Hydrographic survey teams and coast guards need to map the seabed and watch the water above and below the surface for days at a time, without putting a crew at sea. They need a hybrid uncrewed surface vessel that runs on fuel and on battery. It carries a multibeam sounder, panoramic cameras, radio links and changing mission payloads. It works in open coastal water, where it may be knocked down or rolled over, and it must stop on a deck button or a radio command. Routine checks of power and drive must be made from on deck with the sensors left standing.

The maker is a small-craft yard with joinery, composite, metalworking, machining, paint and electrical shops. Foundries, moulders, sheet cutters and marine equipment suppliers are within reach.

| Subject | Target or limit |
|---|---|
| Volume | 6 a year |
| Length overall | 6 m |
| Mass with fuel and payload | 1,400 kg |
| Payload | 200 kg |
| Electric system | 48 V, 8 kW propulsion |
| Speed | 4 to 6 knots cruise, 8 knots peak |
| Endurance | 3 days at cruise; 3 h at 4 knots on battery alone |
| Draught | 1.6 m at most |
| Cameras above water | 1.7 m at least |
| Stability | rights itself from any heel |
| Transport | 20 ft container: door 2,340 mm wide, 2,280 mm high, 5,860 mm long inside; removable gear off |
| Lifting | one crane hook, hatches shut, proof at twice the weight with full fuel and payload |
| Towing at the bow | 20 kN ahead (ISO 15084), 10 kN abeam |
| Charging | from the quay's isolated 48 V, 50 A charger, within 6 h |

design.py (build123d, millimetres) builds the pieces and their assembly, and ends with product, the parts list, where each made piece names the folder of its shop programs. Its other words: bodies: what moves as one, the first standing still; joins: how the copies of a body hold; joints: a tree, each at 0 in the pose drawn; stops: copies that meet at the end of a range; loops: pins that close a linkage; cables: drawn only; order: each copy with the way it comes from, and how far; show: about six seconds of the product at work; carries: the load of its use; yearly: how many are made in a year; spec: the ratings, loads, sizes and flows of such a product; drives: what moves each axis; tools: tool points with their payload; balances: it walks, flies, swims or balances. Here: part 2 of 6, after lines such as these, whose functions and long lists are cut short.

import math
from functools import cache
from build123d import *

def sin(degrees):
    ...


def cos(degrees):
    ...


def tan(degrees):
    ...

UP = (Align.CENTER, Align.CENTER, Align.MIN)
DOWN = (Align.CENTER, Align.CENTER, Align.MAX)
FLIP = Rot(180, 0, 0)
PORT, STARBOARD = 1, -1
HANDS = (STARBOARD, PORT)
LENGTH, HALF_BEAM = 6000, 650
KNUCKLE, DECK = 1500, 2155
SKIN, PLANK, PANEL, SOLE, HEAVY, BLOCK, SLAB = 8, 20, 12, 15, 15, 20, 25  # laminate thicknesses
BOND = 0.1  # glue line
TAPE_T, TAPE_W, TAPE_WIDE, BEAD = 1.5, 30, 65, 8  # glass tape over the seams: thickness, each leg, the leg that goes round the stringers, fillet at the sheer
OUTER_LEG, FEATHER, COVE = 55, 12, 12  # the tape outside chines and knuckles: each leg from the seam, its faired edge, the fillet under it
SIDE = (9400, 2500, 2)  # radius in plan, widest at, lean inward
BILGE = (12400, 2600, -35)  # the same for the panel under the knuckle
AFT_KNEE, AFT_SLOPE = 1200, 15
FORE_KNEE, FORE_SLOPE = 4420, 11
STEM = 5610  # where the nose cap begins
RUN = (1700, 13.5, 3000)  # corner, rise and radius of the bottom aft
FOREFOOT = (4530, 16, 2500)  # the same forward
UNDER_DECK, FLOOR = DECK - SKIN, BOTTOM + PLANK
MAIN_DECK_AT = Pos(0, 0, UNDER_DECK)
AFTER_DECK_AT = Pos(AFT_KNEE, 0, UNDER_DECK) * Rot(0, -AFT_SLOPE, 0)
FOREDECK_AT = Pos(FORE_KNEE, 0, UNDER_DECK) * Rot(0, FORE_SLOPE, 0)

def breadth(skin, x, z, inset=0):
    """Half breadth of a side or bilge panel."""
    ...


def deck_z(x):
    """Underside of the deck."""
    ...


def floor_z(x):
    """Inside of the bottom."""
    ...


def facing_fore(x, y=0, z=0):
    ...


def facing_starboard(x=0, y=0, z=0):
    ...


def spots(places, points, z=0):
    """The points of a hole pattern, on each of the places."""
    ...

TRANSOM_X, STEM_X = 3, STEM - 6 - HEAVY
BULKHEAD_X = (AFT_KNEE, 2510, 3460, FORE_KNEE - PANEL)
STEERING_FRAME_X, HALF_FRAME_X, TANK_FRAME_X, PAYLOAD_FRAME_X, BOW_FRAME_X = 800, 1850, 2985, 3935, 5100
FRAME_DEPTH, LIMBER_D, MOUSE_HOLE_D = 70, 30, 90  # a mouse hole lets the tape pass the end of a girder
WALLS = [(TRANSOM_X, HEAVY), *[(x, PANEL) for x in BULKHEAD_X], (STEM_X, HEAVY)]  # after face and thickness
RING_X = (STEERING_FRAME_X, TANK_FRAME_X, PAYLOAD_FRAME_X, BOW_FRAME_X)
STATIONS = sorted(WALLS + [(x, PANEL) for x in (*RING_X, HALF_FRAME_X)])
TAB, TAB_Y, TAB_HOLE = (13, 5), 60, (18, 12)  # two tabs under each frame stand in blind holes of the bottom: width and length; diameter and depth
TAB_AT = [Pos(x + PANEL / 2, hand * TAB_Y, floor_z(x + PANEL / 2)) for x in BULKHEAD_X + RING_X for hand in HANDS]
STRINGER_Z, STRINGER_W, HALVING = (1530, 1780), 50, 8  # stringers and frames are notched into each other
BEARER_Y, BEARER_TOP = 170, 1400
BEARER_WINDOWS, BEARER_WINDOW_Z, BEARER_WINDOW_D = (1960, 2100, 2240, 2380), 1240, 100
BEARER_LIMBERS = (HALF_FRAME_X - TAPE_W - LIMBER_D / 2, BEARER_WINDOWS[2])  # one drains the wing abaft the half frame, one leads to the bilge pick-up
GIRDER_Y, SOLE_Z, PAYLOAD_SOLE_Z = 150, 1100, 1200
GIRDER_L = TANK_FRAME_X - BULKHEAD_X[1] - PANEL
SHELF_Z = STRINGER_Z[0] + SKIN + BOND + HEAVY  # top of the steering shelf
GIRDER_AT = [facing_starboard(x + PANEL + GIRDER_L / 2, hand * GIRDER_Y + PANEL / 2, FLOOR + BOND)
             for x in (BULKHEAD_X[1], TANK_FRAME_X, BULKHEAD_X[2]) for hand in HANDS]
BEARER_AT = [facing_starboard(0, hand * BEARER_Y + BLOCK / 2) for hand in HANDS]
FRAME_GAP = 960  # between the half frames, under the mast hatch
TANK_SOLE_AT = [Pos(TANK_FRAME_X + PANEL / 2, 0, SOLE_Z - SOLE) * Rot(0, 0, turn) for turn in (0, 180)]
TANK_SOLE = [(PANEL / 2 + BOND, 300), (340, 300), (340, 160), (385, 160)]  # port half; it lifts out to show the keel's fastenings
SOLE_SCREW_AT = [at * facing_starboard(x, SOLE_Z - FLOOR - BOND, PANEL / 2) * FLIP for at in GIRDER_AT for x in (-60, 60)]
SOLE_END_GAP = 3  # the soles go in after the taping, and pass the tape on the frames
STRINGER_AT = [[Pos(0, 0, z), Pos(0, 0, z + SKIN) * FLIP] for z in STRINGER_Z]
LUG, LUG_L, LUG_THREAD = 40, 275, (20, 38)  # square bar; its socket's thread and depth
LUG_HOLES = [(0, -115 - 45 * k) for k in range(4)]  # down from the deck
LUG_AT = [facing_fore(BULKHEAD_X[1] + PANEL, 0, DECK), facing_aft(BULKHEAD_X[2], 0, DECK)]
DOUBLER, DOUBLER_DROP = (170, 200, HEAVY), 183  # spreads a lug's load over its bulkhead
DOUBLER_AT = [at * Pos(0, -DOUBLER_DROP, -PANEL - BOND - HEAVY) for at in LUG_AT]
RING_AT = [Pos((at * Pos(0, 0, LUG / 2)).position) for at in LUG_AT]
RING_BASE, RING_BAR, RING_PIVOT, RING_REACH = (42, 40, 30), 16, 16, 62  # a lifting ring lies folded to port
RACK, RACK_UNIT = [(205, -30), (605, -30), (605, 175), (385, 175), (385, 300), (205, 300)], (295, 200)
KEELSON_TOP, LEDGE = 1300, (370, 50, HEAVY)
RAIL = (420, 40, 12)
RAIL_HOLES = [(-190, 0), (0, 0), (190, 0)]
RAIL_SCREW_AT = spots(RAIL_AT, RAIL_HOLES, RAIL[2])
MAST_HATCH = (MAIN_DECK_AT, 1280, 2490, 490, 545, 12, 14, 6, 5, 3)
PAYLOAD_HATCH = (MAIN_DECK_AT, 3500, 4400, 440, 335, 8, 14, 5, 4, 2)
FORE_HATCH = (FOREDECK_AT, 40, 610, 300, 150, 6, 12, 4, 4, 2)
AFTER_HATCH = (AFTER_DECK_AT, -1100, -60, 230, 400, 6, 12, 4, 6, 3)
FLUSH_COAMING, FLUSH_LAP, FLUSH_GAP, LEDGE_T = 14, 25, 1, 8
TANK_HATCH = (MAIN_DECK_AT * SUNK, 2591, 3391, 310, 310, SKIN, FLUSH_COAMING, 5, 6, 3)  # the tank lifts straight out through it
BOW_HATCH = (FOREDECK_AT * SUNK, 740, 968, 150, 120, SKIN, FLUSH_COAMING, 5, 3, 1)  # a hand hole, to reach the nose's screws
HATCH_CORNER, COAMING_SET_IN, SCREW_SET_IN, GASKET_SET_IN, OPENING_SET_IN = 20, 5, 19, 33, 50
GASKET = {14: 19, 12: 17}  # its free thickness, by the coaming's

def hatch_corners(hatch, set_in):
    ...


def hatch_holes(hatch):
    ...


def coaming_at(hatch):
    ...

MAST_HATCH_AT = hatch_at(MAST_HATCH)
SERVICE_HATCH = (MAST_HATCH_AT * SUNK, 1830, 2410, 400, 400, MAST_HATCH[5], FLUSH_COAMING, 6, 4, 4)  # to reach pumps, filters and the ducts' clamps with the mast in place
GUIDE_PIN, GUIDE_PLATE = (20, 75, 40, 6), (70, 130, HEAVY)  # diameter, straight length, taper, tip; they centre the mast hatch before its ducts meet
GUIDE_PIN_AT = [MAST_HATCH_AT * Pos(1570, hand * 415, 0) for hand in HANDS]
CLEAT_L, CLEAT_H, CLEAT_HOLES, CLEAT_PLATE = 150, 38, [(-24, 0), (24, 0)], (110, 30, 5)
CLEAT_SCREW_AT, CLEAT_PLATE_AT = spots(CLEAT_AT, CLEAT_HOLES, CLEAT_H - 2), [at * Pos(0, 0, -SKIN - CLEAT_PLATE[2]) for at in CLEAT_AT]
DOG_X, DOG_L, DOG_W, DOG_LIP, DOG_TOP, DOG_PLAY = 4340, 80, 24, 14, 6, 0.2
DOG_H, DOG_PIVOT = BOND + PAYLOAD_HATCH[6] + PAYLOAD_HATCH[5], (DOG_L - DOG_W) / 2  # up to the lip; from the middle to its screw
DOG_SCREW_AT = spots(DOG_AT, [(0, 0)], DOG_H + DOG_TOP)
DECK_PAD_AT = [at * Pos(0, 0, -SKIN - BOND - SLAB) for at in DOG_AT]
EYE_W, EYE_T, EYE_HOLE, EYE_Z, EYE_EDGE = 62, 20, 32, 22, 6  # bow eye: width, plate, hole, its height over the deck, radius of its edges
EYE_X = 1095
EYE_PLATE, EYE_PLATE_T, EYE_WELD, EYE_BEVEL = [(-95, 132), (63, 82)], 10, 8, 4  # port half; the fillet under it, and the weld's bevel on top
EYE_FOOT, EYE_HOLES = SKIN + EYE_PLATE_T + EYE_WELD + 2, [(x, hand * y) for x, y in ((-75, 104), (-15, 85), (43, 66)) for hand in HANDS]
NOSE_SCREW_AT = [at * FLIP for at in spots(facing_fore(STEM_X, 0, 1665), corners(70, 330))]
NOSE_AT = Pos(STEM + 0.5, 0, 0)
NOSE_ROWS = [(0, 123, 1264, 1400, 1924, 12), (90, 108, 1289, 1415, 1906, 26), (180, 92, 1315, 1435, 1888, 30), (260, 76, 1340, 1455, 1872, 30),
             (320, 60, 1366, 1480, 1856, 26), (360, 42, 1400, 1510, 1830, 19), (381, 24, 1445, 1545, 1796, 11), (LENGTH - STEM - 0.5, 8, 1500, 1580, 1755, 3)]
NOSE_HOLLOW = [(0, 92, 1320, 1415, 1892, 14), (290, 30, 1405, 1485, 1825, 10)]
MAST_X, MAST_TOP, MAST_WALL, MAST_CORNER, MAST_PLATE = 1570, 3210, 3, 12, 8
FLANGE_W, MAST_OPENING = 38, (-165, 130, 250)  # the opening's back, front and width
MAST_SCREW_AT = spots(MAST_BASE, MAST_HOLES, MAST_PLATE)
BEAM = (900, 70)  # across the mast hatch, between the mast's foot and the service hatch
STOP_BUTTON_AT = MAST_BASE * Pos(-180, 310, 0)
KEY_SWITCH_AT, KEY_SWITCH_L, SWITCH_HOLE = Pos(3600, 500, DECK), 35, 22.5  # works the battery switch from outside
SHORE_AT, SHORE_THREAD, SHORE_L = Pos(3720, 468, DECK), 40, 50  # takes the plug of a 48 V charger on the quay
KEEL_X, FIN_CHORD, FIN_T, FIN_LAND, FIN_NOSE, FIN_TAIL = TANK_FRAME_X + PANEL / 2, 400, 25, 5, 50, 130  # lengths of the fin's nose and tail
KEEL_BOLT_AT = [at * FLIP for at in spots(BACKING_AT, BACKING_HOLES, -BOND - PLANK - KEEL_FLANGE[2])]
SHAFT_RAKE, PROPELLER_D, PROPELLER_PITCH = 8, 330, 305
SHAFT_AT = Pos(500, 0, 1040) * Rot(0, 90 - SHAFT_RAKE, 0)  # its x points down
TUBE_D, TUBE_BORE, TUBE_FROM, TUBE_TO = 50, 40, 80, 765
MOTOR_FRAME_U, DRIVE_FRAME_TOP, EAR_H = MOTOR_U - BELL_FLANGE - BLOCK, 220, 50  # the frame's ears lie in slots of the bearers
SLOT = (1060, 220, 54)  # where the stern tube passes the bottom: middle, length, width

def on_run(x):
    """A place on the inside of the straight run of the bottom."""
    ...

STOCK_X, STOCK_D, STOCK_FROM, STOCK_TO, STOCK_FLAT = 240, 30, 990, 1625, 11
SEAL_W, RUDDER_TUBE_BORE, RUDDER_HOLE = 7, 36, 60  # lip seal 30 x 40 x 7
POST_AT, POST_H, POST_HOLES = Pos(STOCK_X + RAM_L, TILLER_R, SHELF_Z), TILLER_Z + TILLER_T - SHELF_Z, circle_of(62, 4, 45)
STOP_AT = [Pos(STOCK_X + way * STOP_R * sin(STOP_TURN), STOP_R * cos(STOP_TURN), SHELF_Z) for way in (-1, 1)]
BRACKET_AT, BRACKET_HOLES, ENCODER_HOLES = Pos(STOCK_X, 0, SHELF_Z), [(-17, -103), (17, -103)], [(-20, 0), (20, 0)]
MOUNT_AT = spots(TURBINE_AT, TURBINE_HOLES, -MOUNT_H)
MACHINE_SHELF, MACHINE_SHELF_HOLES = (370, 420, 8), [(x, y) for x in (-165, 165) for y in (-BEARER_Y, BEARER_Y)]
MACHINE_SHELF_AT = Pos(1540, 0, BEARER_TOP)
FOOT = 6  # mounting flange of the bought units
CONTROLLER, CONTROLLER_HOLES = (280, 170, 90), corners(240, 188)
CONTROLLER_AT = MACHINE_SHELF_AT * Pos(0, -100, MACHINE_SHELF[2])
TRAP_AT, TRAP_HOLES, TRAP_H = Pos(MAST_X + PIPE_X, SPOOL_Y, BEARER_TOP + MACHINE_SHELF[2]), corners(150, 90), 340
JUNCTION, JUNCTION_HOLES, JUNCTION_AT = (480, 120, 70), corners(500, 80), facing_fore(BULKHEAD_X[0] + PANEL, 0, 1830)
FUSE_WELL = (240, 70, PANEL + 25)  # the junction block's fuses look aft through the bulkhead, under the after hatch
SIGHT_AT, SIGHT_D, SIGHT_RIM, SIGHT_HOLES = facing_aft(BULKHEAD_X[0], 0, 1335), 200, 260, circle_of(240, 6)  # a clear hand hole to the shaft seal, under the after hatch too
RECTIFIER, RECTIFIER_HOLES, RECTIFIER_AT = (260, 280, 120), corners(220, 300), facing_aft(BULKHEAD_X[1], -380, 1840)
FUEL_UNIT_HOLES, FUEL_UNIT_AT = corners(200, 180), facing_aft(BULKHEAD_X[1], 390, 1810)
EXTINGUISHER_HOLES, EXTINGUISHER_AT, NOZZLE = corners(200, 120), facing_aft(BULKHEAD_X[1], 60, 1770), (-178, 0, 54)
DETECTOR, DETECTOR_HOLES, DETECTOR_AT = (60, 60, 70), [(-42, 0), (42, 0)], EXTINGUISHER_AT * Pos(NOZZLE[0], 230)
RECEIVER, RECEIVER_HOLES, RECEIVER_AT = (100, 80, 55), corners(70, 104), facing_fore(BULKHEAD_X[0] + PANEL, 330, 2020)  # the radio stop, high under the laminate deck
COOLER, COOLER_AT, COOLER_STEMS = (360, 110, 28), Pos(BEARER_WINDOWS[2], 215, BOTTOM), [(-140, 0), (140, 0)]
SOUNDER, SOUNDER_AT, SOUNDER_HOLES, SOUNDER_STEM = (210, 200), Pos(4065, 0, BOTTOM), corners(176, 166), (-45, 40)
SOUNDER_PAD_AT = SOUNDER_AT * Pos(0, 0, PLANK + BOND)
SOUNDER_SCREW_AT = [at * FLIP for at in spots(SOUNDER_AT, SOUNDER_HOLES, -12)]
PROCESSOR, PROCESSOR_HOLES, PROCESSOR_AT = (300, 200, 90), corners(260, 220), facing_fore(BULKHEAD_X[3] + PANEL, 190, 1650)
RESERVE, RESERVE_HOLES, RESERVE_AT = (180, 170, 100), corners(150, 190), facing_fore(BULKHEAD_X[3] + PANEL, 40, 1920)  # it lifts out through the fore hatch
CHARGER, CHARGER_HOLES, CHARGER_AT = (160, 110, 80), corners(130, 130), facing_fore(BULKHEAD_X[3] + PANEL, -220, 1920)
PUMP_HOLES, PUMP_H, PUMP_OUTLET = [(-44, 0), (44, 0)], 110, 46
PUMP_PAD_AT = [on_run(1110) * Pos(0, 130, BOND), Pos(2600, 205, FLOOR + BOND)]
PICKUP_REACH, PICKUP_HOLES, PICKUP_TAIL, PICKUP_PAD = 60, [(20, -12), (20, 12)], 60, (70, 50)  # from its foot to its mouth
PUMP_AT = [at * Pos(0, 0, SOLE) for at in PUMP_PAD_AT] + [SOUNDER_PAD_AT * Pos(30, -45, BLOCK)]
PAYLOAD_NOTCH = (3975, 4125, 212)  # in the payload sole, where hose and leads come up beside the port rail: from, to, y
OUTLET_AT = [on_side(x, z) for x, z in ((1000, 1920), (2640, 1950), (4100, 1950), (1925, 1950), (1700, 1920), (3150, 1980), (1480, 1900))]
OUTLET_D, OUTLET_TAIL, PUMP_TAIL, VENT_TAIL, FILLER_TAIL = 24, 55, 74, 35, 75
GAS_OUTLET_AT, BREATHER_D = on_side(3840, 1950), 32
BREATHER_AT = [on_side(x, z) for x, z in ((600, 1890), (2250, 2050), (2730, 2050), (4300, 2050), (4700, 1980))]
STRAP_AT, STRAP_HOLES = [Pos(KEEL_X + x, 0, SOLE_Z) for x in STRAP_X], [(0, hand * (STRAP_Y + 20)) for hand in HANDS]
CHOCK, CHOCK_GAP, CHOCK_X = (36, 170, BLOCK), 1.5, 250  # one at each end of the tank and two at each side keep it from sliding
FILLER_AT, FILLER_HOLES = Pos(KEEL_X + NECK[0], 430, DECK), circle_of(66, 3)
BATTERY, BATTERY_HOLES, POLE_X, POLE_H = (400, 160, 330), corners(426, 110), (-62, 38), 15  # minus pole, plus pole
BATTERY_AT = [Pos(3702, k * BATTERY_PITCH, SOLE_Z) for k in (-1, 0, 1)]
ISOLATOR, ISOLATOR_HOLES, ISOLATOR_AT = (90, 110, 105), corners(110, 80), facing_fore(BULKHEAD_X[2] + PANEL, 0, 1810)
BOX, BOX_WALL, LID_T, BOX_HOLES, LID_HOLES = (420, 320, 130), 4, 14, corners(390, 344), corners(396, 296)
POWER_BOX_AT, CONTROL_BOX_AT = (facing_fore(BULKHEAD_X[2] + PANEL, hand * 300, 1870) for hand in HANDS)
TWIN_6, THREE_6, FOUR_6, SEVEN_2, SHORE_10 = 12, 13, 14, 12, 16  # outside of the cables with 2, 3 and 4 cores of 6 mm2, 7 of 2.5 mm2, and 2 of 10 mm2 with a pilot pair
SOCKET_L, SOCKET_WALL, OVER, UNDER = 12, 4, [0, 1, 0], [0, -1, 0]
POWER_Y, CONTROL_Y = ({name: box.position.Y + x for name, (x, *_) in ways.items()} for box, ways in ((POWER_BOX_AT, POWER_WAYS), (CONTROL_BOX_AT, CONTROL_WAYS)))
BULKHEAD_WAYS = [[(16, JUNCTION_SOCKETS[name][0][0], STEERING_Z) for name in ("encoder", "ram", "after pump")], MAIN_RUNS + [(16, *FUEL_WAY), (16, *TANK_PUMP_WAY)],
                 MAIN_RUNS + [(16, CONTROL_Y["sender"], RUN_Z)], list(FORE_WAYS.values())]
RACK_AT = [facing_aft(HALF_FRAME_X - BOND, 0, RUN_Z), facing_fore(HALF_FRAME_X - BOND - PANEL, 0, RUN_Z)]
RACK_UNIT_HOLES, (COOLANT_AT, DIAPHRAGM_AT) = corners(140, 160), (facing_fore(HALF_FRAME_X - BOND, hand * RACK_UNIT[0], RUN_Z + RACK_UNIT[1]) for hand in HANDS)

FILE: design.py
WALL_UNITS = [(JUNCTION_AT, JUNCTION_HOLES), (COOLANT_AT, RACK_UNIT_HOLES), (RECTIFIER_AT, RECTIFIER_HOLES), (FUEL_UNIT_AT, FUEL_UNIT_HOLES), (EXTINGUISHER_AT, EXTINGUISHER_HOLES),
              (POWER_BOX_AT, BOX_HOLES), (CONTROL_BOX_AT, BOX_HOLES), (PROCESSOR_AT, PROCESSOR_HOLES), (RESERVE_AT, RESERVE_HOLES), (CHARGER_AT, CHARGER_HOLES), (ISOLATOR_AT, ISOLATOR_HOLES),
              (DIAPHRAGM_AT, RACK_UNIT_HOLES), (DETECTOR_AT, DETECTOR_HOLES), (SIGHT_AT, SIGHT_HOLES), (RECEIVER_AT, RECEIVER_HOLES)]
WALL_SCREW_AT = [at for place, points in WALL_UNITS for at in spots(place, points, FOOT)]
SHELF_UNIT_SCREW_AT = spots(CONTROLLER_AT, CONTROLLER_HOLES, FOOT) + spots(TRAP_AT, TRAP_HOLES, FOOT)
CLEARANCE = {3: 3.4, 4: 4.5, 5: 5.5, 6: 6.6, 8: 9, 10: 11, 12: 13.5, 16: 17.5}


# ================================================================ features
def holes(points, d):
    """Through holes along z."""
    with Locations(*points):
        Hole(d / 2)


def holes_for(places, d, home=Pos(), depth=None):
    """Holes on the axes of screws and fittings, in a piece that stands at home."""
    with Locations(*[home.inverse() * place for place in places]):
        Hole(d / 2, depth)


def countersinks(points, size, top):
    """For ISO 10642 screws."""
    with Locations(*[(x, y, top) for x, y in points]):
        CounterSinkHole(CLEARANCE[size] / 2, 1.12 * size, counter_sink_angle=90)


def outline(points, radius=0, plane=Plane.XY):
    """A polygon with rounded corners."""
    turn = sum(a[0] * b[1] - a[1] * b[0] for a, b in zip(points, [*points[1:], points[0]]))
    with BuildSketch(plane) as sketch:
        Polygon(*(points if turn > 0 else points[::-1]), align=None)
        if radius:
            fillet(sketch.vertices(), radius)
    return sketch.sketch


def both_sides(port):
    return [*port, *[(x, -y) for x, y in port[::-1] if y]]


def rounded(length, width, radius, at=(0, 0, 0)):
    with BuildSketch(Plane(origin=at)) as sketch:
        RectangleRounded(length, width, radius)
    return sketch.sketch


def spun(profile, mode=Mode.ADD):
    """Revolves a profile of (radius, z) about z."""
    revolve(outline(profile, plane=Plane.XZ), Axis.Z, mode=mode)


def stud(at, d, length, mode=Mode.ADD):
    with Locations(at):
        Cylinder(d / 2, length, align=UP, mode=mode)


def sockets(ports):
    """Each a collar round its lead, with a key along one side."""
    for at, way, d in ports.values():
        place = Plane(at, z_dir=tuple(way)).location
        stud(place, d + 2 * SOCKET_WALL, SOCKET_L)
        stud(place * Pos(d / 2 + SOCKET_WALL, 0), 3, SOCKET_L)
        stud(place, d + 0.5, SOCKET_L, Mode.SUBTRACT)


def hexagon(across, height, z=0, mode=Mode.ADD):
    with BuildSketch(Plane.XY.offset(z)) as sketch:
        RegularPolygon(across / 2, 6, major_radius=False)
    extrude(sketch.sketch, height, mode=mode)


def strip(path, thickness, radius, width):
    """Sheet bent along a middle line of (y, z), lying along x."""
    ways = [(Vector(b) - Vector(a)).normalized() for a, b in zip(path, path[1:])]
    mitres = [(u + v) / (1 + u.dot(v)) for u, v in zip(ways[:1] + ways, ways + ways[-1:])]
    left, right = ([Vector(p) + Vector(-m.Y, m.X) * side * thickness / 2 for p, m in zip(path, mitres)] for side in (1, -1))
    with BuildSketch(Plane.YZ) as sketch:
        Polygon(*right, *left[::-1], align=None)
        for u, v, a, b in zip(ways, ways[1:], left[1:], right[1:]):
            for corner, r in zip((a, b) if u.cross(v).Z > 0 else (b, a), (radius, radius + thickness)):
                fillet(sketch.vertices().sort_by_distance(corner)[0], r)
    return extrude(sketch.sketch, width / 2, both=True)


# ================================================================ skin
def drum(skin, inset, hand):
    """The cylinder whose wall a side or bilge panel follows."""
    radius, widest, lean = skin
    normal, axis = Vector(0, hand * cos(lean), sin(lean)), Vector(0, -hand * sin(lean), cos(lean))
    centre = Vector(widest, hand * HALF_BEAM, KNUCKLE) - normal * radius
    return Solid.make_cylinder(radius - inset, LENGTH, Plane(centre - axis * LENGTH / 2, x_dir=-normal, z_dir=axis))


def side_profile(x0, x1, bond, headroom):
    """The room between the bottom and the decks, seen from the side."""
    bottom = [(x0, floor_z(x0) + bond), (RUN[0], FLOOR + bond), (FOREFOOT[0], FLOOR + bond), (x1, floor_z(x1) + bond)]
    with BuildSketch(Plane.XZ) as sketch:
        Polygon(*bottom, *[(x, deck_z(x) - headroom) for x in (x1, FORE_KNEE, AFT_KNEE, x0)], align=None)
        for corner, (_, _, radius) in zip(bottom[1:], (RUN, FOREFOOT)):
            fillet(sketch.vertices().sort_by_distance(corner)[0], radius)
    return sketch.sketch


@cache
def hull_form(side_inset, bilge_inset, bond, x1=STEM, headroom=None):
    with BuildPart() as form:
        extrude(side_profile(0, x1, bond, bond if headroom is None else headroom), HALF_BEAM + 50, both=True)
        for hand in HANDS:
            add(drum(SIDE, side_inset, hand), mode=Mode.INTERSECT)
            add(drum(BILGE, bilge_inset, hand), mode=Mode.INTERSECT)
    return form.part


def skin_face(form, skin, hand):
    way = Vector(0, hand * cos(skin[2]), sin(skin[2]))
    return max(form.faces(), key=lambda face: face.normal_at().dot(way))


def make_starboard_side():
    with BuildPart() as side:
        thicken(skin_face(hull_form(0, -SKIN, BOND), SIDE, STARBOARD), -SKIN)
    return side.part


def make_port_side():
    with BuildPart() as side:
        mirror(make_starboard_side(), Plane.XZ)
        holes_for(OUTLET_AT, OUTLET_D + 2 * BOND, depth=20)
        holes_for([GAS_OUTLET_AT, *BREATHER_AT], BREATHER_D + 2 * BOND, depth=20)
    return side.part


def make_starboard_bilge():
    with BuildPart() as bilge:
        thicken(skin_face(hull_form(SKIN + BOND, 0, BOND), BILGE, STARBOARD), -SKIN)
    return bilge.part


def make_port_bilge():
    with BuildPart() as bilge:
        mirror(make_starboard_bilge(), Plane.XZ)
    return bilge.part


def slot_sketch(gap):
    with BuildSketch(Plane(on_run(SLOT[0]))) as sketch:
        SlotOverall(SLOT[1] - 2 * gap, SLOT[2] - 2 * gap)
    return sketch.sketch


def make_bottom():
    with BuildPart() as bottom:
        inside = [face for face in hull_form(0, -1, 0, STEM_X + HEAVY).faces() if face.normal_at().Z < -0.9]
        add(Solid.thicken(Shell(inside), PLANK))
        extrude(slot_sketch(0), 2 * PLANK, both=True, mode=Mode.SUBTRACT)
        holes_for([on_run(STOCK_X + 1.5)], RUDDER_HOLE, depth=2 * PLANK)
        holes_for(KEEL_BOLT_AT, CLEARANCE[16], depth=50)
        holes_for(SOUNDER_SCREW_AT, CLEARANCE[8], depth=50)
        holes_for(spots(SOUNDER_AT, [SOUNDER_STEM]), 31, depth=50)
        holes_for(spots(COOLER_AT, COOLER_STEMS), 21, depth=50)
        holes_for(TAB_AT, TAB_HOLE[0], depth=TAB_HOLE[1])
    return bottom.part


def plan_sketch(at, x0, x1, inset):
    """The outline of the sides on a level or sloping plane."""
    rim = [(x, breadth(SIDE, p.X, p.Z, inset)) for x in (x0, (x0 + x1) / 2, x1) for p in [(at * Pos(x, 0)).position]]
    with BuildSketch() as sketch:
        with BuildLine():
            for hand in HANDS:
                ThreePointArc(*[(x, hand * y) for x, y in rim])
            for x, y in rim[::2]:
                Line((x, -y), (x, y))
        make_face()
    return sketch.sketch


def hatch_sketch(hatch, set_in):
    return outline(hatch_corners(hatch, set_in), HATCH_CORNER)


def make_main_deck():
    with BuildPart() as deck:
        extrude(plan_sketch(MAIN_DECK_AT, AFT_KNEE, FORE_KNEE, 0), SKIN, dir=(0, 0, 1))
        for hatch in (MAST_HATCH, PAYLOAD_HATCH):
            extrude(hatch_sketch(hatch, OPENING_SET_IN), SKIN, mode=Mode.SUBTRACT)
        extrude(hatch_sketch(TANK_HATCH, -FLUSH_GAP), SKIN, mode=Mode.SUBTRACT)
        with Locations(*[(at.position.X, 0, 0) for at in RING_AT]):
            Box(LUG + 4 * BOND, LUG + 4 * BOND, SKIN, align=UP, mode=Mode.SUBTRACT)
        holes_for(CLEAT_SCREW_AT, CLEARANCE[8], MAIN_DECK_AT)
        holes_for(DOG_SCREW_AT, CLEARANCE[6], MAIN_DECK_AT)
        holes_for([KEY_SWITCH_AT], SWITCH_HOLE, MAIN_DECK_AT)
        holes_for([SHORE_AT], SHORE_THREAD + 0.5, MAIN_DECK_AT)
        holes_for([FILLER_AT], 51, MAIN_DECK_AT)
        holes_for(spots(FILLER_AT, FILLER_HOLES), CLEARANCE[4], MAIN_DECK_AT)
    return deck.part


KNEE_GAP = 3  # between two decks, filled with resin


def make_after_deck():
    with BuildPart() as deck:
        extrude(plan_sketch(AFTER_DECK_AT, -AFT_KNEE / cos(AFT_SLOPE) + 2, -KNEE_GAP, 0), SKIN, dir=(0, 0, 1))
        extrude(hatch_sketch(AFTER_HATCH, OPENING_SET_IN), SKIN, mode=Mode.SUBTRACT)
    return deck.part


def eye_slot(x, gap):
    return rounded(EYE_W + 2 * gap, EYE_T + 2 * gap, EYE_EDGE + gap, (x, 0, 0))


def make_foredeck():
    with BuildPart() as deck:
        extrude(plan_sketch(FOREDECK_AT, KNEE_GAP, (STEM - FORE_KNEE) / cos(FORE_SLOPE) - 2, 0), SKIN, dir=(0, 0, 1))
        extrude(hatch_sketch(FORE_HATCH, OPENING_SET_IN), SKIN, mode=Mode.SUBTRACT)
        extrude(hatch_sketch(BOW_HATCH, -FLUSH_GAP), SKIN, mode=Mode.SUBTRACT)
        extrude(eye_slot(EYE_X, 2 * BOND), SKIN, mode=Mode.SUBTRACT)
        countersinks([(EYE_X + x, y) for x, y in EYE_HOLES], 8, SKIN)
    return deck.part


# ================================================================ hatches and deck fittings
def coaming(hatch, set_in=COAMING_SET_IN):
    with BuildPart() as ring:
        extrude(hatch_sketch(hatch, set_in), hatch[6])
        extrude(hatch_sketch(hatch, GASKET_SET_IN - 0.5), hatch[6], mode=Mode.SUBTRACT)
        holes(hatch_holes(hatch), hatch[7])
    return ring.part


def ledge(hatch):
    with BuildPart() as ring:
        extrude(hatch_sketch(hatch, COAMING_SET_IN), LEDGE_T)
        extrude(hatch_sketch(hatch, OPENING_SET_IN), LEDGE_T, mode=Mode.SUBTRACT)
    return ring.part


def gasket(hatch):
    with BuildPart() as ring:
        extrude(hatch_sketch(hatch, GASKET_SET_IN), GASKET[hatch[6]])
        extrude(hatch_sketch(hatch, OPENING_SET_IN), GASKET[hatch[6]], mode=Mode.SUBTRACT)
    return ring.part


def hatch_panel(hatch):
    with BuildPart() as panel:
        extrude(hatch_sketch(hatch, 0), hatch[5])
        countersinks(hatch_holes(hatch), hatch[7], hatch[5])
    return panel.part


def mast_opening(x=0):
    back, front, width = MAST_OPENING
    return rounded(front - back, width, 20, (x + (back + front) / 2, 0, 0))


def make_mast_hatch():
    with BuildPart() as panel:
        add(hatch_panel(MAST_HATCH))
        extrude(mast_opening(MAST_X), MAST_HATCH[5], mode=Mode.SUBTRACT)
        extrude(hatch_sketch(SERVICE_HATCH, -FLUSH_GAP), MAST_HATCH[5], mode=Mode.SUBTRACT)
        holes_for(MAST_SCREW_AT, CLEARANCE[10], MAST_HATCH_AT)
        holes_for([STOP_BUTTON_AT], SWITCH_HOLE, MAST_HATCH_AT)
        countersinks([(at.position.X, at.position.Y) for at in GUIDE_PIN_AT], 8, MAST_HATCH[5])
    return panel.part


def make_payload_hatch():
    return hatch_panel(PAYLOAD_HATCH)


def make_fore_hatch():
    return hatch_panel(FORE_HATCH)


def make_after_hatch():
    return hatch_panel(AFTER_HATCH)


def make_tank_hatch():
    return hatch_panel(TANK_HATCH)


def make_service_hatch():
    return hatch_panel(SERVICE_HATCH)


def make_bow_hatch():
    return hatch_panel(BOW_HATCH)


def make_mast_coaming():
    return coaming(MAST_HATCH)


def make_payload_coaming():
    return coaming(PAYLOAD_HATCH)


def make_fore_coaming():
    return coaming(FORE_HATCH)


def make_after_coaming():
    return coaming(AFTER_HATCH)


def make_tank_coaming():
    return coaming(TANK_HATCH, -FLUSH_LAP)


def make_service_coaming():
    return coaming(SERVICE_HATCH, -FLUSH_LAP)


def make_bow_coaming():
    return coaming(BOW_HATCH, -FLUSH_LAP)


def make_tank_ledge():
    return ledge(TANK_HATCH)


def make_service_ledge():
    return ledge(SERVICE_HATCH)


def make_bow_ledge():
    return ledge(BOW_HATCH)


def make_mast_gasket():
    return gasket(MAST_HATCH)


def make_payload_gasket():
    return gasket(PAYLOAD_HATCH)


def make_fore_gasket():
    return gasket(FORE_HATCH)


def make_after_gasket():
    return gasket(AFTER_HATCH)


def make_tank_gasket():
    return gasket(TANK_HATCH)


def make_service_gasket():
    return gasket(SERVICE_HATCH)


def make_bow_gasket():
    return gasket(BOW_HATCH)


GUIDE_PIN_PROFILE = [(GUIDE_PIN[3] / 2, -GUIDE_PIN[1] - GUIDE_PIN[2]), (GUIDE_PIN[0] / 2, -GUIDE_PIN[1]), (GUIDE_PIN[0] / 2, 0)]
GUIDE_THREAD = 24


@cache
def make_guide_pin():
    with BuildPart() as guide:
        spun([(0, GUIDE_PIN_PROFILE[0][1]), *GUIDE_PIN_PROFILE, (0, 0)])
        holes_for([Pos()], 8, depth=GUIDE_THREAD)
    return guide.part


@cache
def make_guide_plate():
    with BuildPart() as plate:
        extrude(rounded(*GUIDE_PLATE[:2], 15, (0, (GUIDE_PLATE[1] - GUIDE_PLATE[0]) / 2, 0)), GUIDE_PLATE[2])
        holes([(0, 0)], GUIDE_PIN[0] + 1)
    return plate.part


def make_hatch_beam():
    length, depth = BEAM
    with BuildPart() as beam:
        extrude(outline([(-length / 2, depth), (-length / 2, 30), (60 - length / 2, 0), (length / 2 - 60, 0), (length / 2, 30), (length / 2, depth)]), BLOCK)
    return beam.part


@cache
def make_hatch_dog():
    """Its lip holds down a forward corner of the payload hatch; it turns on its screw, and a quarter turn frees the hatch."""
    root, tip, edge = DOG_W / 2, DOG_L - DOG_W / 2, -DOG_W / 2 - DOG_LIP
    with BuildPart() as dog:
        with BuildSketch() as sketch:
            Polygon((0, -DOG_W / 2), (root, -DOG_W / 2), (root, edge), (tip, edge), (tip, DOG_W / 2), (0, DOG_W / 2), align=None)
            fillet(sketch.vertices().sort_by_distance((root, -DOG_W / 2))[0], 9)
            fillet(sketch.vertices().group_by(Axis.Y)[0] + sketch.vertices().sort_by_distance((tip, DOG_W / 2))[:1], 4)
            Circle(DOG_W / 2)
        extrude(amount=DOG_H + DOG_TOP)
        with Locations((DOG_PIVOT, edge + DOG_LIP / 2, 0)):
            Box(DOG_L, DOG_LIP, DOG_H, align=UP, mode=Mode.SUBTRACT)
        countersinks([(0, 0)], 6, DOG_H + DOG_TOP)
    return dog.part


@cache
def make_cleat():
    horn = [(CLEAT_L / 2, CLEAT_H), (CLEAT_L / 2, CLEAT_H - 6), (36, CLEAT_H - 12)]
    with BuildPart() as cleat:
        with Locations(*CLEAT_HOLES):
            Cone(14, 9.5, CLEAT_H - 8, align=UP)
        extrude(outline(horn + [(-x, z) for x, z in horn[::-1]], 2.5, Plane.XZ), 11, both=True)
        countersinks(CLEAT_HOLES, 8, CLEAT_H - 2)
    return cleat.part


@cache
def make_cleat_plate():
    """Under the deck"""
    with BuildPart() as plate:
        extrude(rounded(*CLEAT_PLATE[:2], 8), CLEAT_PLATE[2])
        holes(CLEAT_HOLES, CLEARANCE[8])
    return plate.part


@cache
def make_ring_base():
    """Screws into a lifting lug"""
    with BuildPart() as base:
        extrude(rounded(*RING_BASE[:2], 6), RING_BASE[2])
        stud(FLIP, LUG_THREAD[0], RING_BASE[2])
        stud(facing_fore(-RING_BASE[0], 0, RING_PIVOT), RING_BAR + 0.2, 2 * RING_BASE[0], Mode.SUBTRACT)
    return base.part


@cache
def make_lifting_ring():
    half = RING_BASE[0] / 2 + RING_BAR
    with BuildPart() as bail:
        with BuildLine(Plane.XY.offset(RING_PIVOT)) as path:
            FilletPolyline((0, 0), (half, 0), (half, RING_REACH), radius=RING_BAR - 1)
            ThreePointArc((half, RING_REACH), (0, RING_REACH + half), (-half, RING_REACH))
            FilletPolyline((-half, RING_REACH), (-half, 0), (0, 0), radius=RING_BAR - 1)
        with BuildSketch(Plane((0, 0, RING_PIVOT), z_dir=(1, 0, 0))):
            Circle(RING_BAR / 2)
        sweep(path=path.wire())
    return bail.part


@cache
def make_deck_pad():
    """Its thread is blind, so that the deck stays tight"""
    with BuildPart() as pad:
        extrude(rounded(50, 34, 8), SLAB)
        holes_for([Pos(0, 0, SLAB)], 6, depth=19)
    return pad.part


def make_filler_pad():
    """Under the deck"""
    with BuildPart() as pad:
        extrude(rounded(100, 100, 20), HEAVY)
        holes([(0, 0)], 51)
        holes(FILLER_HOLES, 4)
    return pad.part


def eye_blank():
    """y runs up from the deck, z across the boat."""
    with BuildPart() as blank:
        with BuildSketch():
            with Locations((0, EYE_Z)):
                Circle(EYE_W / 2)
                Rectangle(EYE_W, EYE_Z + EYE_FOOT, align=(Align.CENTER, Align.MAX))
        extrude(amount=EYE_T)
        holes([(0, EYE_Z)], EYE_HOLE)
    return blank.part


def make_bow_eye():
    """Its edges are rounded, so that they don't chafe a line."""
    with BuildPart() as eye:
        add(eye_blank())
        rims = eye.faces().filter_by(Plane.XY).edges()
        fillet([edge for edge in rims if edge.center().Y > 1 - EYE_FOOT], EYE_EDGE)
    return eye.part


def eye_plate_blank():
    with BuildPart() as blank:
        extrude(outline(both_sides(EYE_PLATE), 12), EYE_PLATE_T)
        extrude(eye_slot(0, BOND), EYE_PLATE_T, mode=Mode.SUBTRACT)
        holes(EYE_HOLES, CLEARANCE[8])
    return blank.part


def make_eye_plate():
    """Under the deck"""
    with BuildPart() as plate:
        add(eye_plate_blank())
        slot = plate.faces().sort_by(Axis.Z)[-1].inner_wires().sort_by(SortBy.LENGTH)[-1]
        chamfer(slot.edges(), EYE_BEVEL)
    return plate.part


def nose_section(row, plane=None, gap=0):
    x, half, bottom, knuckle, top, radius = row
    port = [(max(0.3 * half, 1.05 * radius), bottom + gap), (half - gap, knuckle), (0.86 * half - gap, top - gap)]
    return outline(port + [(-y, z) for y, z in port[::-1]], radius, plane or Plane.YZ.offset(x))


def make_nose_cap():
    with BuildPart() as nose:
        loft([nose_section(row) for row in NOSE_ROWS])
        loft([nose_section(row) for row in NOSE_HOLLOW], mode=Mode.SUBTRACT)
    return nose.part


def make_nose_plate():
    """Bonded into the mouth of the nose cap."""
    sunk = STEM_X + HEAVY + BLOCK - NOSE_AT.position.X
    mouth, end = NOSE_HOLLOW
    with BuildPart() as plate:
        extrude(nose_section([a + (b - a) * sunk / end[0] for a, b in zip(mouth, end)], Plane.XY, BOND), BLOCK)
        holes_for(NOSE_SCREW_AT, 10, facing_fore(STEM_X + HEAVY))
    return plate.part


# ================================================================ frames
def station(x, thickness, depth=0, floor=None):
    """Bottom corner, knuckle and sheer of a frame's port half, depth inside the skin."""
    ends, inset = (x, x + thickness), SKIN + BOND / 2 + depth
    side, bilge = (lambda z, skin=skin: min(breadth(skin, end, z, inset) for end in ends) for skin in (SIDE, BILGE))
    low = floor or max(map(floor_z, ends)) + BOND / 2 + depth
    top = min(map(deck_z, ends)) - BOND / 2 - depth
    knee = KNUCKLE + (side(KNUCKLE) - bilge(KNUCKLE)) / (tan(SIDE[2]) - tan(BILGE[2]))
    return [(bilge(low), low), (side(knee), knee), (side(top), top)]


def frame_sketch(port, radius=0):
    return outline(port + [(-y, z) for y, z in port[::-1]], radius)


def notch_y(x, z):
    """Where a frame's notch and a stringer's meet."""
    return max(breadth(SIDE, end, z + SKIN, SKIN + BOND) for end in (x, x + PANEL)) - STRINGER_W + HALVING

def frame_joints(x):
    """Tabs for the bottom, notches for the stringers, and room for the fillet at the sheer."""
    half, top = station(x, PANEL)[-1]
    if x in BULKHEAD_X + RING_X:
        with Locations(*[(hand * TAB_Y, floor_z(x + PANEL / 2) - TAB[1], 0) for hand in HANDS]):
            Box(TAB[0], 4 * TAB[1], PANEL, align=(Align.CENTER, Align.MIN, Align.MIN))
    for z in STRINGER_Z:
        with Locations(*[(hand * (notch_y(x, z) - BOND + STRINGER_W), z + SKIN / 2, 0) for hand in HANDS]):
            Box(2 * STRINGER_W, SKIN + 2 * BOND, PANEL, align=UP, mode=Mode.SUBTRACT)
    holes([(hand * half, top) for hand in HANDS], LIMBER_D)


def bulkhead(number):
    x = BULKHEAD_X[number]
    home = facing_fore(x)
    near = lambda places: [place for place in places if abs(place.position.X - x) < 30]
    with BuildPart() as wall:
        extrude(frame_sketch(station(x, PANEL)), PANEL)
        frame_joints(x)
        for size, y, z in BULKHEAD_WAYS[number]:
            holes([(y, z)], size)
        holes_for(near(WALL_SCREW_AT), 5, home)
        if near(LUG_AT):
            holes_for(spots(near(LUG_AT), LUG_HOLES), CLEARANCE[12], home)
    return wall.part


def make_steering_bulkhead():
    middle = SHAFT_AT.position.Z + (BULKHEAD_X[0] + PANEL / 2 - SHAFT_AT.position.X) * tan(SHAFT_RAKE)
    with BuildPart() as wall:
        add(bulkhead(0))
        with BuildSketch():
            with Locations((0, middle)):
                SlotOverall((TUBE_D + 2 * BOND) / cos(SHAFT_RAKE) + PANEL * tan(SHAFT_RAKE), TUBE_D + 2 * BOND, rotation=90)
        extrude(amount=PANEL, mode=Mode.SUBTRACT)
        extrude(rounded(FUSE_WELL[0] + 1, FUSE_WELL[1] + 1, 10, (0, JUNCTION_AT.position.Z, 0)), PANEL, mode=Mode.SUBTRACT)
        holes([(0, SIGHT_AT.position.Z)], SIGHT_D + 17)
    return wall.part


def make_machinery_bulkhead():
    return bulkhead(1)


def make_battery_bulkhead():
    return bulkhead(2)


def make_collision_bulkhead():
    return bulkhead(3)


def make_transom():
    with BuildPart() as transom:
        extrude(frame_sketch(station(TRANSOM_X, HEAVY)), HEAVY)
    return transom.part


def make_stem():
    with BuildPart() as stem:
        extrude(frame_sketch(station(STEM_X, HEAVY)), HEAVY)
        holes_for(NOSE_SCREW_AT, CLEARANCE[10], facing_fore(STEM_X))
    return stem.part


def ring_frame(x, floor=None, gap=0):
    """Under a hatch the ring has a gap at the top."""
    with BuildPart() as frame:
        extrude(frame_sketch(station(x, PANEL)), PANEL)
        extrude(frame_sketch(station(x, PANEL, FRAME_DEPTH, floor), 30), PANEL, mode=Mode.SUBTRACT)
        frame_joints(x)
        holes([(0, station(x, PANEL)[0][1])], LIMBER_D)
        if gap:
            with Locations((0, deck_z(x), 0)):
                Box(gap, 4 * FRAME_DEPTH, PANEL, align=UP, mode=Mode.SUBTRACT)
    return frame.part


def make_steering_frame():
    return ring_frame(STEERING_FRAME_X)


def make_tank_frame():
    return ring_frame(TANK_FRAME_X, SOLE_Z, 2 * (TANK_HATCH[3] + FLUSH_LAP + FLUSH_GAP))


def make_payload_frame():
    return ring_frame(PAYLOAD_FRAME_X, PAYLOAD_SOLE_Z, 2 * PAYLOAD_HATCH[4])


def make_bow_frame():
    return ring_frame(BOW_FRAME_X)


@cache
def make_half_frame():
    """From a bearer to the deck beside the mast hatch."""
    with BuildPart() as frame:
        add(ring_frame(HALF_FRAME_X, BEARER_WINDOW_Z, FRAME_GAP))
        split(bisect_by=Plane.YZ.offset(BEARER_Y + BLOCK / 2 + BOND))
    return frame.part


def stringer_sketch(z, inboard=0, outboard=0, ends=BOND):
    x0, x1 = TRANSOM_X + HEAVY + ends, STEM_X - ends
    rim = [(x, breadth(SIDE, x, z + SKIN, SKIN + BOND)) for x in (x0, (x0 + x1) / 2, x1)]
    outer, inner = ([(x, y + by) for x, y in rim] for by in (outboard, -STRINGER_W - inboard))
    with BuildSketch() as sketch:
        with BuildLine():
            ThreePointArc(*outer)
            ThreePointArc(*inner)
            for a, b in zip(outer[::2], inner[::2]):
                Line(a, b)
        make_face()
    return sketch.sketch


def stringer(z):
    with BuildPart() as shelf:
        extrude(stringer_sketch(z), SKIN, dir=(0, 0, 1))
        with Locations(*[(x + PANEL / 2, notch_y(x, z), 0) for x, _ in STATIONS[1:-1]]):
            Box(PANEL + 2 * BOND, STRINGER_W, SKIN, align=(Align.CENTER, Align.MAX, Align.MIN), mode=Mode.SUBTRACT)
    return shelf.part


@cache
def make_knuckle_stringer():
    return stringer(STRINGER_Z[0])


@cache
def make_side_stringer():
    return stringer(STRINGER_Z[1])


@cache
def make_bearer():
    x0, x1 = BULKHEAD_X[0] + PANEL + BOND, BULKHEAD_X[1] - BOND
    with BuildPart() as bearer:
        with BuildSketch() as sketch:
            Polygon((x0, floor_z(x0) + BOND), (RUN[0], FLOOR + BOND), (x1, FLOOR + BOND), (x1, BEARER_TOP), (x0, BEARER_TOP), align=None)
            fillet(sketch.vertices().sort_by_distance((RUN[0], FLOOR))[0], RUN[2])
        extrude(amount=BLOCK)
        holes([(x, BEARER_WINDOW_Z) for x in BEARER_WINDOWS], BEARER_WINDOW_D)
        holes([(x, floor_z(x)) for x in BEARER_LIMBERS], LIMBER_D)
        holes([(x, floor_z(x)) for x in (x0, x1)], MOUSE_HOLE_D)
        with Locations(BEARER_AT[0].inverse() * SHAFT_AT * Pos(EAR_H - DRIVE_FRAME_TOP + BOND, 0, MOTOR_FRAME_U + BLOCK / 2)):
            Box(2 * EAR_H, 4 * BEARER_Y, BLOCK + 2 * BOND, align=(Align.MAX, Align.CENTER, Align.CENTER), mode=Mode.SUBTRACT)
        for places, size in ((MOUNT_AT, 8), (spots(MACHINE_SHELF_AT, MACHINE_SHELF_HOLES), 8)):
            holes_for(places[::2], size, BEARER_AT[0], 28)
    return bearer.part


@cache
def make_girder():
    height = SOLE_Z - SOLE - FLOOR - 2 * BOND
    with BuildPart() as girder:
        with Locations((0, height / 2)):
            Box(GIRDER_L - 2 * BOND, height, PANEL, align=UP)
        holes([(0, 0)], LIMBER_D)
        holes([(way * GIRDER_L / 2, 0) for way in (-1, 1)], MOUSE_HOLE_D)
        holes_for(SOLE_SCREW_AT[:2], 6, GIRDER_AT[0], SOLE + 26)
    return girder.part


def make_keelson():
    """Backs the forefoot."""
    corner, rise, radius = FOREFOOT
    x0, x1, x2 = BULKHEAD_X[3] + PANEL + BOND, corner + radius * tan(rise / 2) * cos(rise), BOW_FRAME_X - BOND
    floor = lambda x: (x, floor_z(x) + BOND)
    with BuildPart() as keelson:
        with BuildSketch():
            with BuildLine():
                ThreePointArc(floor(x0), floor((x0 + x1) / 2), floor(x1))
                Polyline(floor(x1), floor(x2), (x2, KEELSON_TOP), (x0, KEELSON_TOP), floor(x0))
            make_face()
        extrude(amount=BLOCK, dir=(0, 0, 1))
        holes([floor(x0), floor(x2)], MOUSE_HOLE_D)
    return keelson.part


@cache
def make_sole_ledge():
    with BuildPart() as ledge:
        Box(*LEDGE, align=UP)
    return ledge.part


@cache
def make_lug_doubler():
    with BuildPart() as doubler:
        extrude(rounded(*DOUBLER[:2], 40), DOUBLER[2])
        holes_for(spots(LUG_AT[0], LUG_HOLES), CLEARANCE[12], DOUBLER_AT[0])
    return doubler.part


def sole_sketch(x0, x1, z):
    """Between two frames, with a gap to the bilges for water to drain."""
    return outline(both_sides([(x, breadth(BILGE, x, z - SOLE, SKIN) - 12) for x in (x0 + SOLE_END_GAP, x1 - SOLE_END_GAP)]))


@cache
def make_tank_sole():
    with BuildPart() as sole:
        extrude(outline(both_sides(TANK_SOLE)), SOLE)
        countersinks([(at.position.X - KEEL_X, at.position.Y) for at in SOLE_SCREW_AT[4:8]], 6, SOLE)
        holes_for(spots(STRAP_AT[1], STRAP_HOLES), 6, TANK_SOLE_AT[0])
    return sole.part


def make_battery_sole():
    """It is screwed to its girders, and lifts out to show the chines."""
    with BuildPart() as sole:
        extrude(sole_sketch(BULKHEAD_X[2] + PANEL, PAYLOAD_FRAME_X, SOLE_Z), SOLE)
        countersinks([(at.position.X, at.position.Y) for at in SOLE_SCREW_AT[8:]], 6, SOLE)
        holes_for(spots(BATTERY_AT, BATTERY_HOLES), 6, Pos(0, 0, SOLE_Z))
    return sole.part


def make_payload_sole():
    with BuildPart() as sole:
        extrude(sole_sketch(PAYLOAD_FRAME_X + PANEL, BULKHEAD_X[3], PAYLOAD_SOLE_Z), SOLE)
        extrude(rounded(260, 260, 40, (SOUNDER_AT.position.X + 40, 0, 0)), SOLE, mode=Mode.SUBTRACT)
        x0, x1, y = PAYLOAD_NOTCH
        extrude(rounded(x1 - x0, 300, 10, ((x0 + x1) / 2, y + 150, 0)), SOLE, mode=Mode.SUBTRACT)
        holes_for(RAIL_SCREW_AT, 6, Pos(0, 0, PAYLOAD_SOLE_Z))
    return sole.part


def make_steering_shelf():
    home = Pos(0, 0, SHELF_Z)
    with BuildPart() as shelf:
        extrude(plan_sketch(home, TRANSOM_X + HEAVY + BOND, STEERING_FRAME_X - BOND, SKIN + BOND), HEAVY, dir=(0, 0, 1))
        extrude(rounded(300, 300, 40, (560, -100, 0)), HEAVY, mode=Mode.SUBTRACT)
        holes([(STOCK_X, 0)], TUBE_D + 2 * BOND)
        holes_for(spots(POST_AT, POST_HOLES) + spots(BRACKET_AT, BRACKET_HOLES), 6, home)
        holes_for(STOP_AT, 8, home)
    return shelf.part


@cache
def make_lifting_lug():
    """y runs up to the deck, z off the bulkhead."""
    with BuildPart() as lug:
        Box(LUG, LUG_L, LUG, align=(Align.CENTER, Align.MAX, Align.MIN))
        holes(LUG_HOLES, CLEARANCE[12])
        holes_for([facing_starboard(0, 0, LUG / 2)], LUG_THREAD[0], depth=LUG_THREAD[1])
    return lug.part


@cache
def make_cable_rack():
    with BuildPart() as rack:
        extrude(outline(RACK, 10), PANEL)
        holes([(-POWER_Y["service"], 0)], THREE_6 + 2)
        holes([(-POWER_Y[name], 0) for name in ("motor plus", "motor minus")], 17)
        holes([(RACK_UNIT[0] + x, RACK_UNIT[1] + y) for x, y in RACK_UNIT_HOLES], 5)
    return rack.part


@cache
def make_tank_chock():
    with BuildPart() as chock:
        Box(*CHOCK, align=UP)
    return chock.part


@cache
def make_payload_rail():
    with BuildPart() as rail:
        Box(*RAIL, align=UP)
        countersinks(RAIL_HOLES, 6, RAIL[2])
        holes([(way * x, 0) for way in (-1, 1) for x in (50, 100, 150)], 8)
    return rail.part


@cache
def make_pump_pad():
    with BuildPart() as pad:
        extrude(rounded(120, 80, 10), SOLE)
        holes(PUMP_HOLES, 5)
    return pad.part


def make_pickup_pad():
    with BuildPart() as pad:
        extrude(rounded(*PICKUP_PAD, 10), SOLE)
        holes(PICKUP_HOLES, 5)
    return pad.part


def make_sounder_pad():
    with BuildPart() as pad:
        extrude(rounded(*SOUNDER, 10), BLOCK)
        holes(SOUNDER_HOLES, 8)
        holes([SOUNDER_STEM], 31)
        holes_for(spots(PUMP_AT[2], PUMP_HOLES), 5, SOUNDER_PAD_AT)
    return pad.part


# ================================================================ taped seams
def room(side=0, bilge=0, bottom=0, deck=0):
    """The room inside the skin, set in from each of its faces."""
    return hull_form(SKIN + BOND + side, SKIN + BOND + bilge, BOND + bottom, STEM, BOND + deck)


def lengths(form, spans):
    """The slices of a form from x0 to x1."""
    with BuildPart() as slices:
        for x0, x1 in spans:
            with Locations(((x0 + x1) / 2, 0, 0)):
                Box(x1 - x0, 4 * HALF_BEAM, MAST_TOP, align=UP)
        add(form, mode=Mode.INTERSECT)
    return slices.part


def bays(stations, set_in):
    return [(x0 + thickness + BOND + set_in, x1 - BOND - set_in) for (x0, thickness), (x1, _) in zip(stations, stations[1:])]


def frame_spans():
    """What the frames fill. Where the skin falls away from a square edge, resin fills the open half of the wedge."""
    aft, fore = BULKHEAD_X[0], BULKHEAD_X[3]
    return [(x - BOND + (x >= fore) * thickness / 2, x + thickness + BOND - (x <= aft) * thickness / 2) for x, thickness in STATIONS]


def crossings():
    """What the hull's taping stops at: frames, stringers, shelf, racks, pads, boxes, limber holes and the stern tube."""
    raked = [(x, thickness) for x, thickness in STATIONS if not BULKHEAD_X[0] < x < BULKHEAD_X[3]]
    slots = [extrude(Pos(0, 0, -BOND) * stringer_sketch(z, BOND, SKIN, 0), SKIN + 2 * BOND, dir=(0, 0, 1)) for z in STRINGER_Z]
    shelf = Box(STEERING_FRAME_X - TRANSOM_X - HEAVY, 4 * HALF_BEAM, HEAVY + SKIN, align=(Align.MAX, Align.CENTER, Align.MAX))
    placed = [*[([facing_fore(x - BOND)], extrude(frame_sketch(station(x, thickness)), thickness + 2 * BOND)) for x, thickness in raked], *zip(STRINGER_AT, slots),
              ([Pos(STEERING_FRAME_X, 0, SHELF_Z + BOND)], shelf),
              ([Pos(HALF_FRAME_X + PANEL / 2, 0, FLOOR)], Box(4 * TAPE_W, 2 * BEARER_Y + BLOCK + 2 * BOND, 4 * TAPE_W)),
              (TAB_AT, Box(PANEL + 2 * BOND, TAB[0] + 2 * BOND, 4 * TAB[1])),
              ([facing_fore(x + PANEL / 2, 0, station(x, PANEL)[0][1]) for x in RING_X], Cylinder(LIMBER_D / 2, 4 * TAPE_W)),
              ([SHAFT_AT * Pos(0, 0, TUBE_TO)], Cylinder(TUBE_D / 2 + BOND, 100, align=DOWN)), (NOSE_SCREW_AT, Cylinder(11, 10, align=UP)),
              (RACK_AT, make_cable_rack()), ([SOUNDER_PAD_AT], Box(*SOUNDER, BLOCK, align=UP)), (PUMP_PAD_AT[1:], make_pump_pad()),
              ([POWER_BOX_AT, CONTROL_BOX_AT], Box(BOX[0] + 2, BOX[1] + 2, 4 * TAPE_T))]
    return [at * piece for places, piece in placed for at in places]


def make_hull_taping():
    """Fills the grooves of both chines and both knuckles, covers them, and runs round both faces of every frame."""
    chine, knuckle = TAPE_W * cos(BILGE[2]), TAPE_W * sin(-BILGE[2] - SIDE[2])
    spans, past, obstacles = frame_spans(), -SKIN - 2, crossings()
    bilges = [Solid.thicken(skin_face(hull_form(SKIN + BOND / 2, 0, 0), BILGE, hand), -SKIN - BOND) for hand in HANDS]
    with BuildPart() as tape:
        add(lengths(room(0, 1 - SKIN, 0, TAPE_W + BOND), [(spans[0][1], spans[-1][0])]))
        add([room(TAPE_WIDE, TAPE_W, TAPE_W), lengths(room(-1, -1, -1), spans[1:-1])], mode=Mode.SUBTRACT)
        add(bilges, mode=Mode.SUBTRACT)
        add(lengths(room(TAPE_T, TAPE_T, TAPE_T), bays(STATIONS, TAPE_T)), mode=Mode.SUBTRACT)
        for bare in (room(knuckle, chine, past), room(knuckle, past, chine), room(past, knuckle, chine)):  # of bottom, bilges and sides
            add(lengths(bare, bays(STATIONS, TAPE_W)), mode=Mode.SUBTRACT)
        add(obstacles, mode=Mode.SUBTRACT)
    return tape.solids().sort_by(SortBy.VOLUME)[-1]


def make_deck_taping():
    """Along both sheers and over the transom, the stem and the bulkheads; it fills and backs the knees between the decks."""
    inside = bays(WALLS, 0)
    fittings = ((CLEAT_PLATE_AT, make_cleat_plate()), (LUG_AT, make_lifting_lug()), (DECK_PAD_AT, make_deck_pad()), ([coaming_at(BOW_HATCH)], make_bow_coaming()))
    with BuildPart() as tape:
        add(lengths(room(), [(inside[0][0], inside[-1][1])]))
        add(room(-1, -1, -1, TAPE_W), mode=Mode.SUBTRACT)
        for core in (room(TAPE_T, deck=BEAD), room(BEAD, deck=TAPE_T)):
            add(lengths(core, bays(WALLS, TAPE_T)), mode=Mode.SUBTRACT)
        add(lengths(room(TAPE_W, deck=-1), bays(WALLS, TAPE_W)), mode=Mode.SUBTRACT)
        for frames in (room(-1, deck=BEAD + 1), room(BEAD + 1, deck=-1)):
            add(lengths(frames, [(x - BOND, x + PANEL + BOND) for x, _ in STATIONS[1:-1]]), mode=Mode.SUBTRACT)
        for x, way, deck in ((AFT_KNEE, -1, AFTER_DECK_AT), (FORE_KNEE, 1, FOREDECK_AT)):
            edge = [(deck * Pos(way * (KNEE_GAP - BOND), 0, z)).position for z in (SKIN, 0)]
            joint = [(x + way * BOND, UNDER_DECK), (x + way * BOND, DECK), *[(p.X, p.Z) for p in edge]]
            half = breadth(SIDE, edge[0].X, DECK)
            extrude(outline(joint, plane=Plane.XZ), half, both=True)
            with Locations((x + way * KNEE_GAP / 2, 0, UNDER_DECK)):
                Box(KNEE_GAP / 2, 2 * (half - TAPE_W), 2 * TAPE_T)
        add([at * piece for places, piece in fittings for at in places], mode=Mode.SUBTRACT)
    return tape.solids().sort_by(SortBy.VOLUME)[-1]


def outer_tape(section, hand, joints=()):
    """Lofted along the hull through sections of the port side's (y, z), from one joint of the hull's lines to the next."""
    ends, count = [0, *joints, STEM_X + HEAVY], 6
    with BuildPart() as tape:
        for x0, x1 in zip(ends, ends[1:]):
            loft([outline([(hand * y, z) for y, z in section(x)], plane=Plane.YZ.offset(x)) for k in range(count + 1) for x in [x0 + (x1 - x0) * k / count]])
    return tape.part


def over(skin, x, z, by):
    """A point so far outside a side or bilge panel."""
    return breadth(skin, x, z, -by), z


def knuckle_section(x):
    """Down the side, round its lower edge, and over a fillet onto the bilge."""
    edge = KNUCKLE + (breadth(SIDE, x, KNUCKLE) - breadth(BILGE, x, KNUCKLE, -SKIN)) / (tan(SIDE[2]) - tan(BILGE[2]))
    top, foot, thick = edge + OUTER_LEG, edge - OUTER_LEG * cos(BILGE[2]), BOND + TAPE_T
    return [over(SIDE, x, top, BOND), over(SIDE, x, edge - 2 * BOND, BOND), over(BILGE, x, edge - 7 * BOND, BOND), over(BILGE, x, foot, BOND),
            over(BILGE, x, foot + FEATHER * cos(BILGE[2]), thick), over(BILGE, x, edge - COVE, thick), over(SIDE, x, edge - thick, thick), over(SIDE, x, top - FEATHER, thick)]


def chine_section(x):
    """Down the bilge, over a fillet and round the bottom's edge, and under the bottom."""
    slope = math.degrees(math.atan(floor_z(x + 0.5) - floor_z(x - 0.5)))
    seam, square = floor_z(x), x - PLANK * sin(slope)
    half, under = breadth(BILGE, square, floor_z(square), -1) + BOND, floor_z(square) - PLANK * cos(slope) - BOND
    top, inner, thick = seam + OUTER_LEG * cos(BILGE[2]), half - OUTER_LEG + PLANK, BOND + TAPE_T
    return [over(BILGE, x, top, BOND), over(BILGE, x, seam + 1, BOND), over(BILGE, x, seam + BOND, 1 + BOND), (half, under), (inner, under), (inner + FEATHER, under - TAPE_T),
            (half + TAPE_T, under - TAPE_T), (half + TAPE_T, seam - COVE), over(BILGE, x, seam + COVE, thick), over(BILGE, x, top - FEATHER * cos(BILGE[2]), thick)]


# where the bottom's two arcs begin and end
BOTTOM_JOINTS = sorted(corner + way * radius * tan(rise / 2) * part for (corner, rise, radius), way in ((RUN, -1), (FOREFOOT, 1)) for part in (-1, cos(rise)))


def make_starboard_knuckle_taping():
    return outer_tape(knuckle_section, STARBOARD)


def make_port_knuckle_taping():
    return outer_tape(knuckle_section, PORT)


def make_starboard_chine_taping():
    return outer_tape(chine_section, STARBOARD, BOTTOM_JOINTS)


def make_port_chine_taping():
    return outer_tape(chine_section, PORT, BOTTOM_JOINTS)
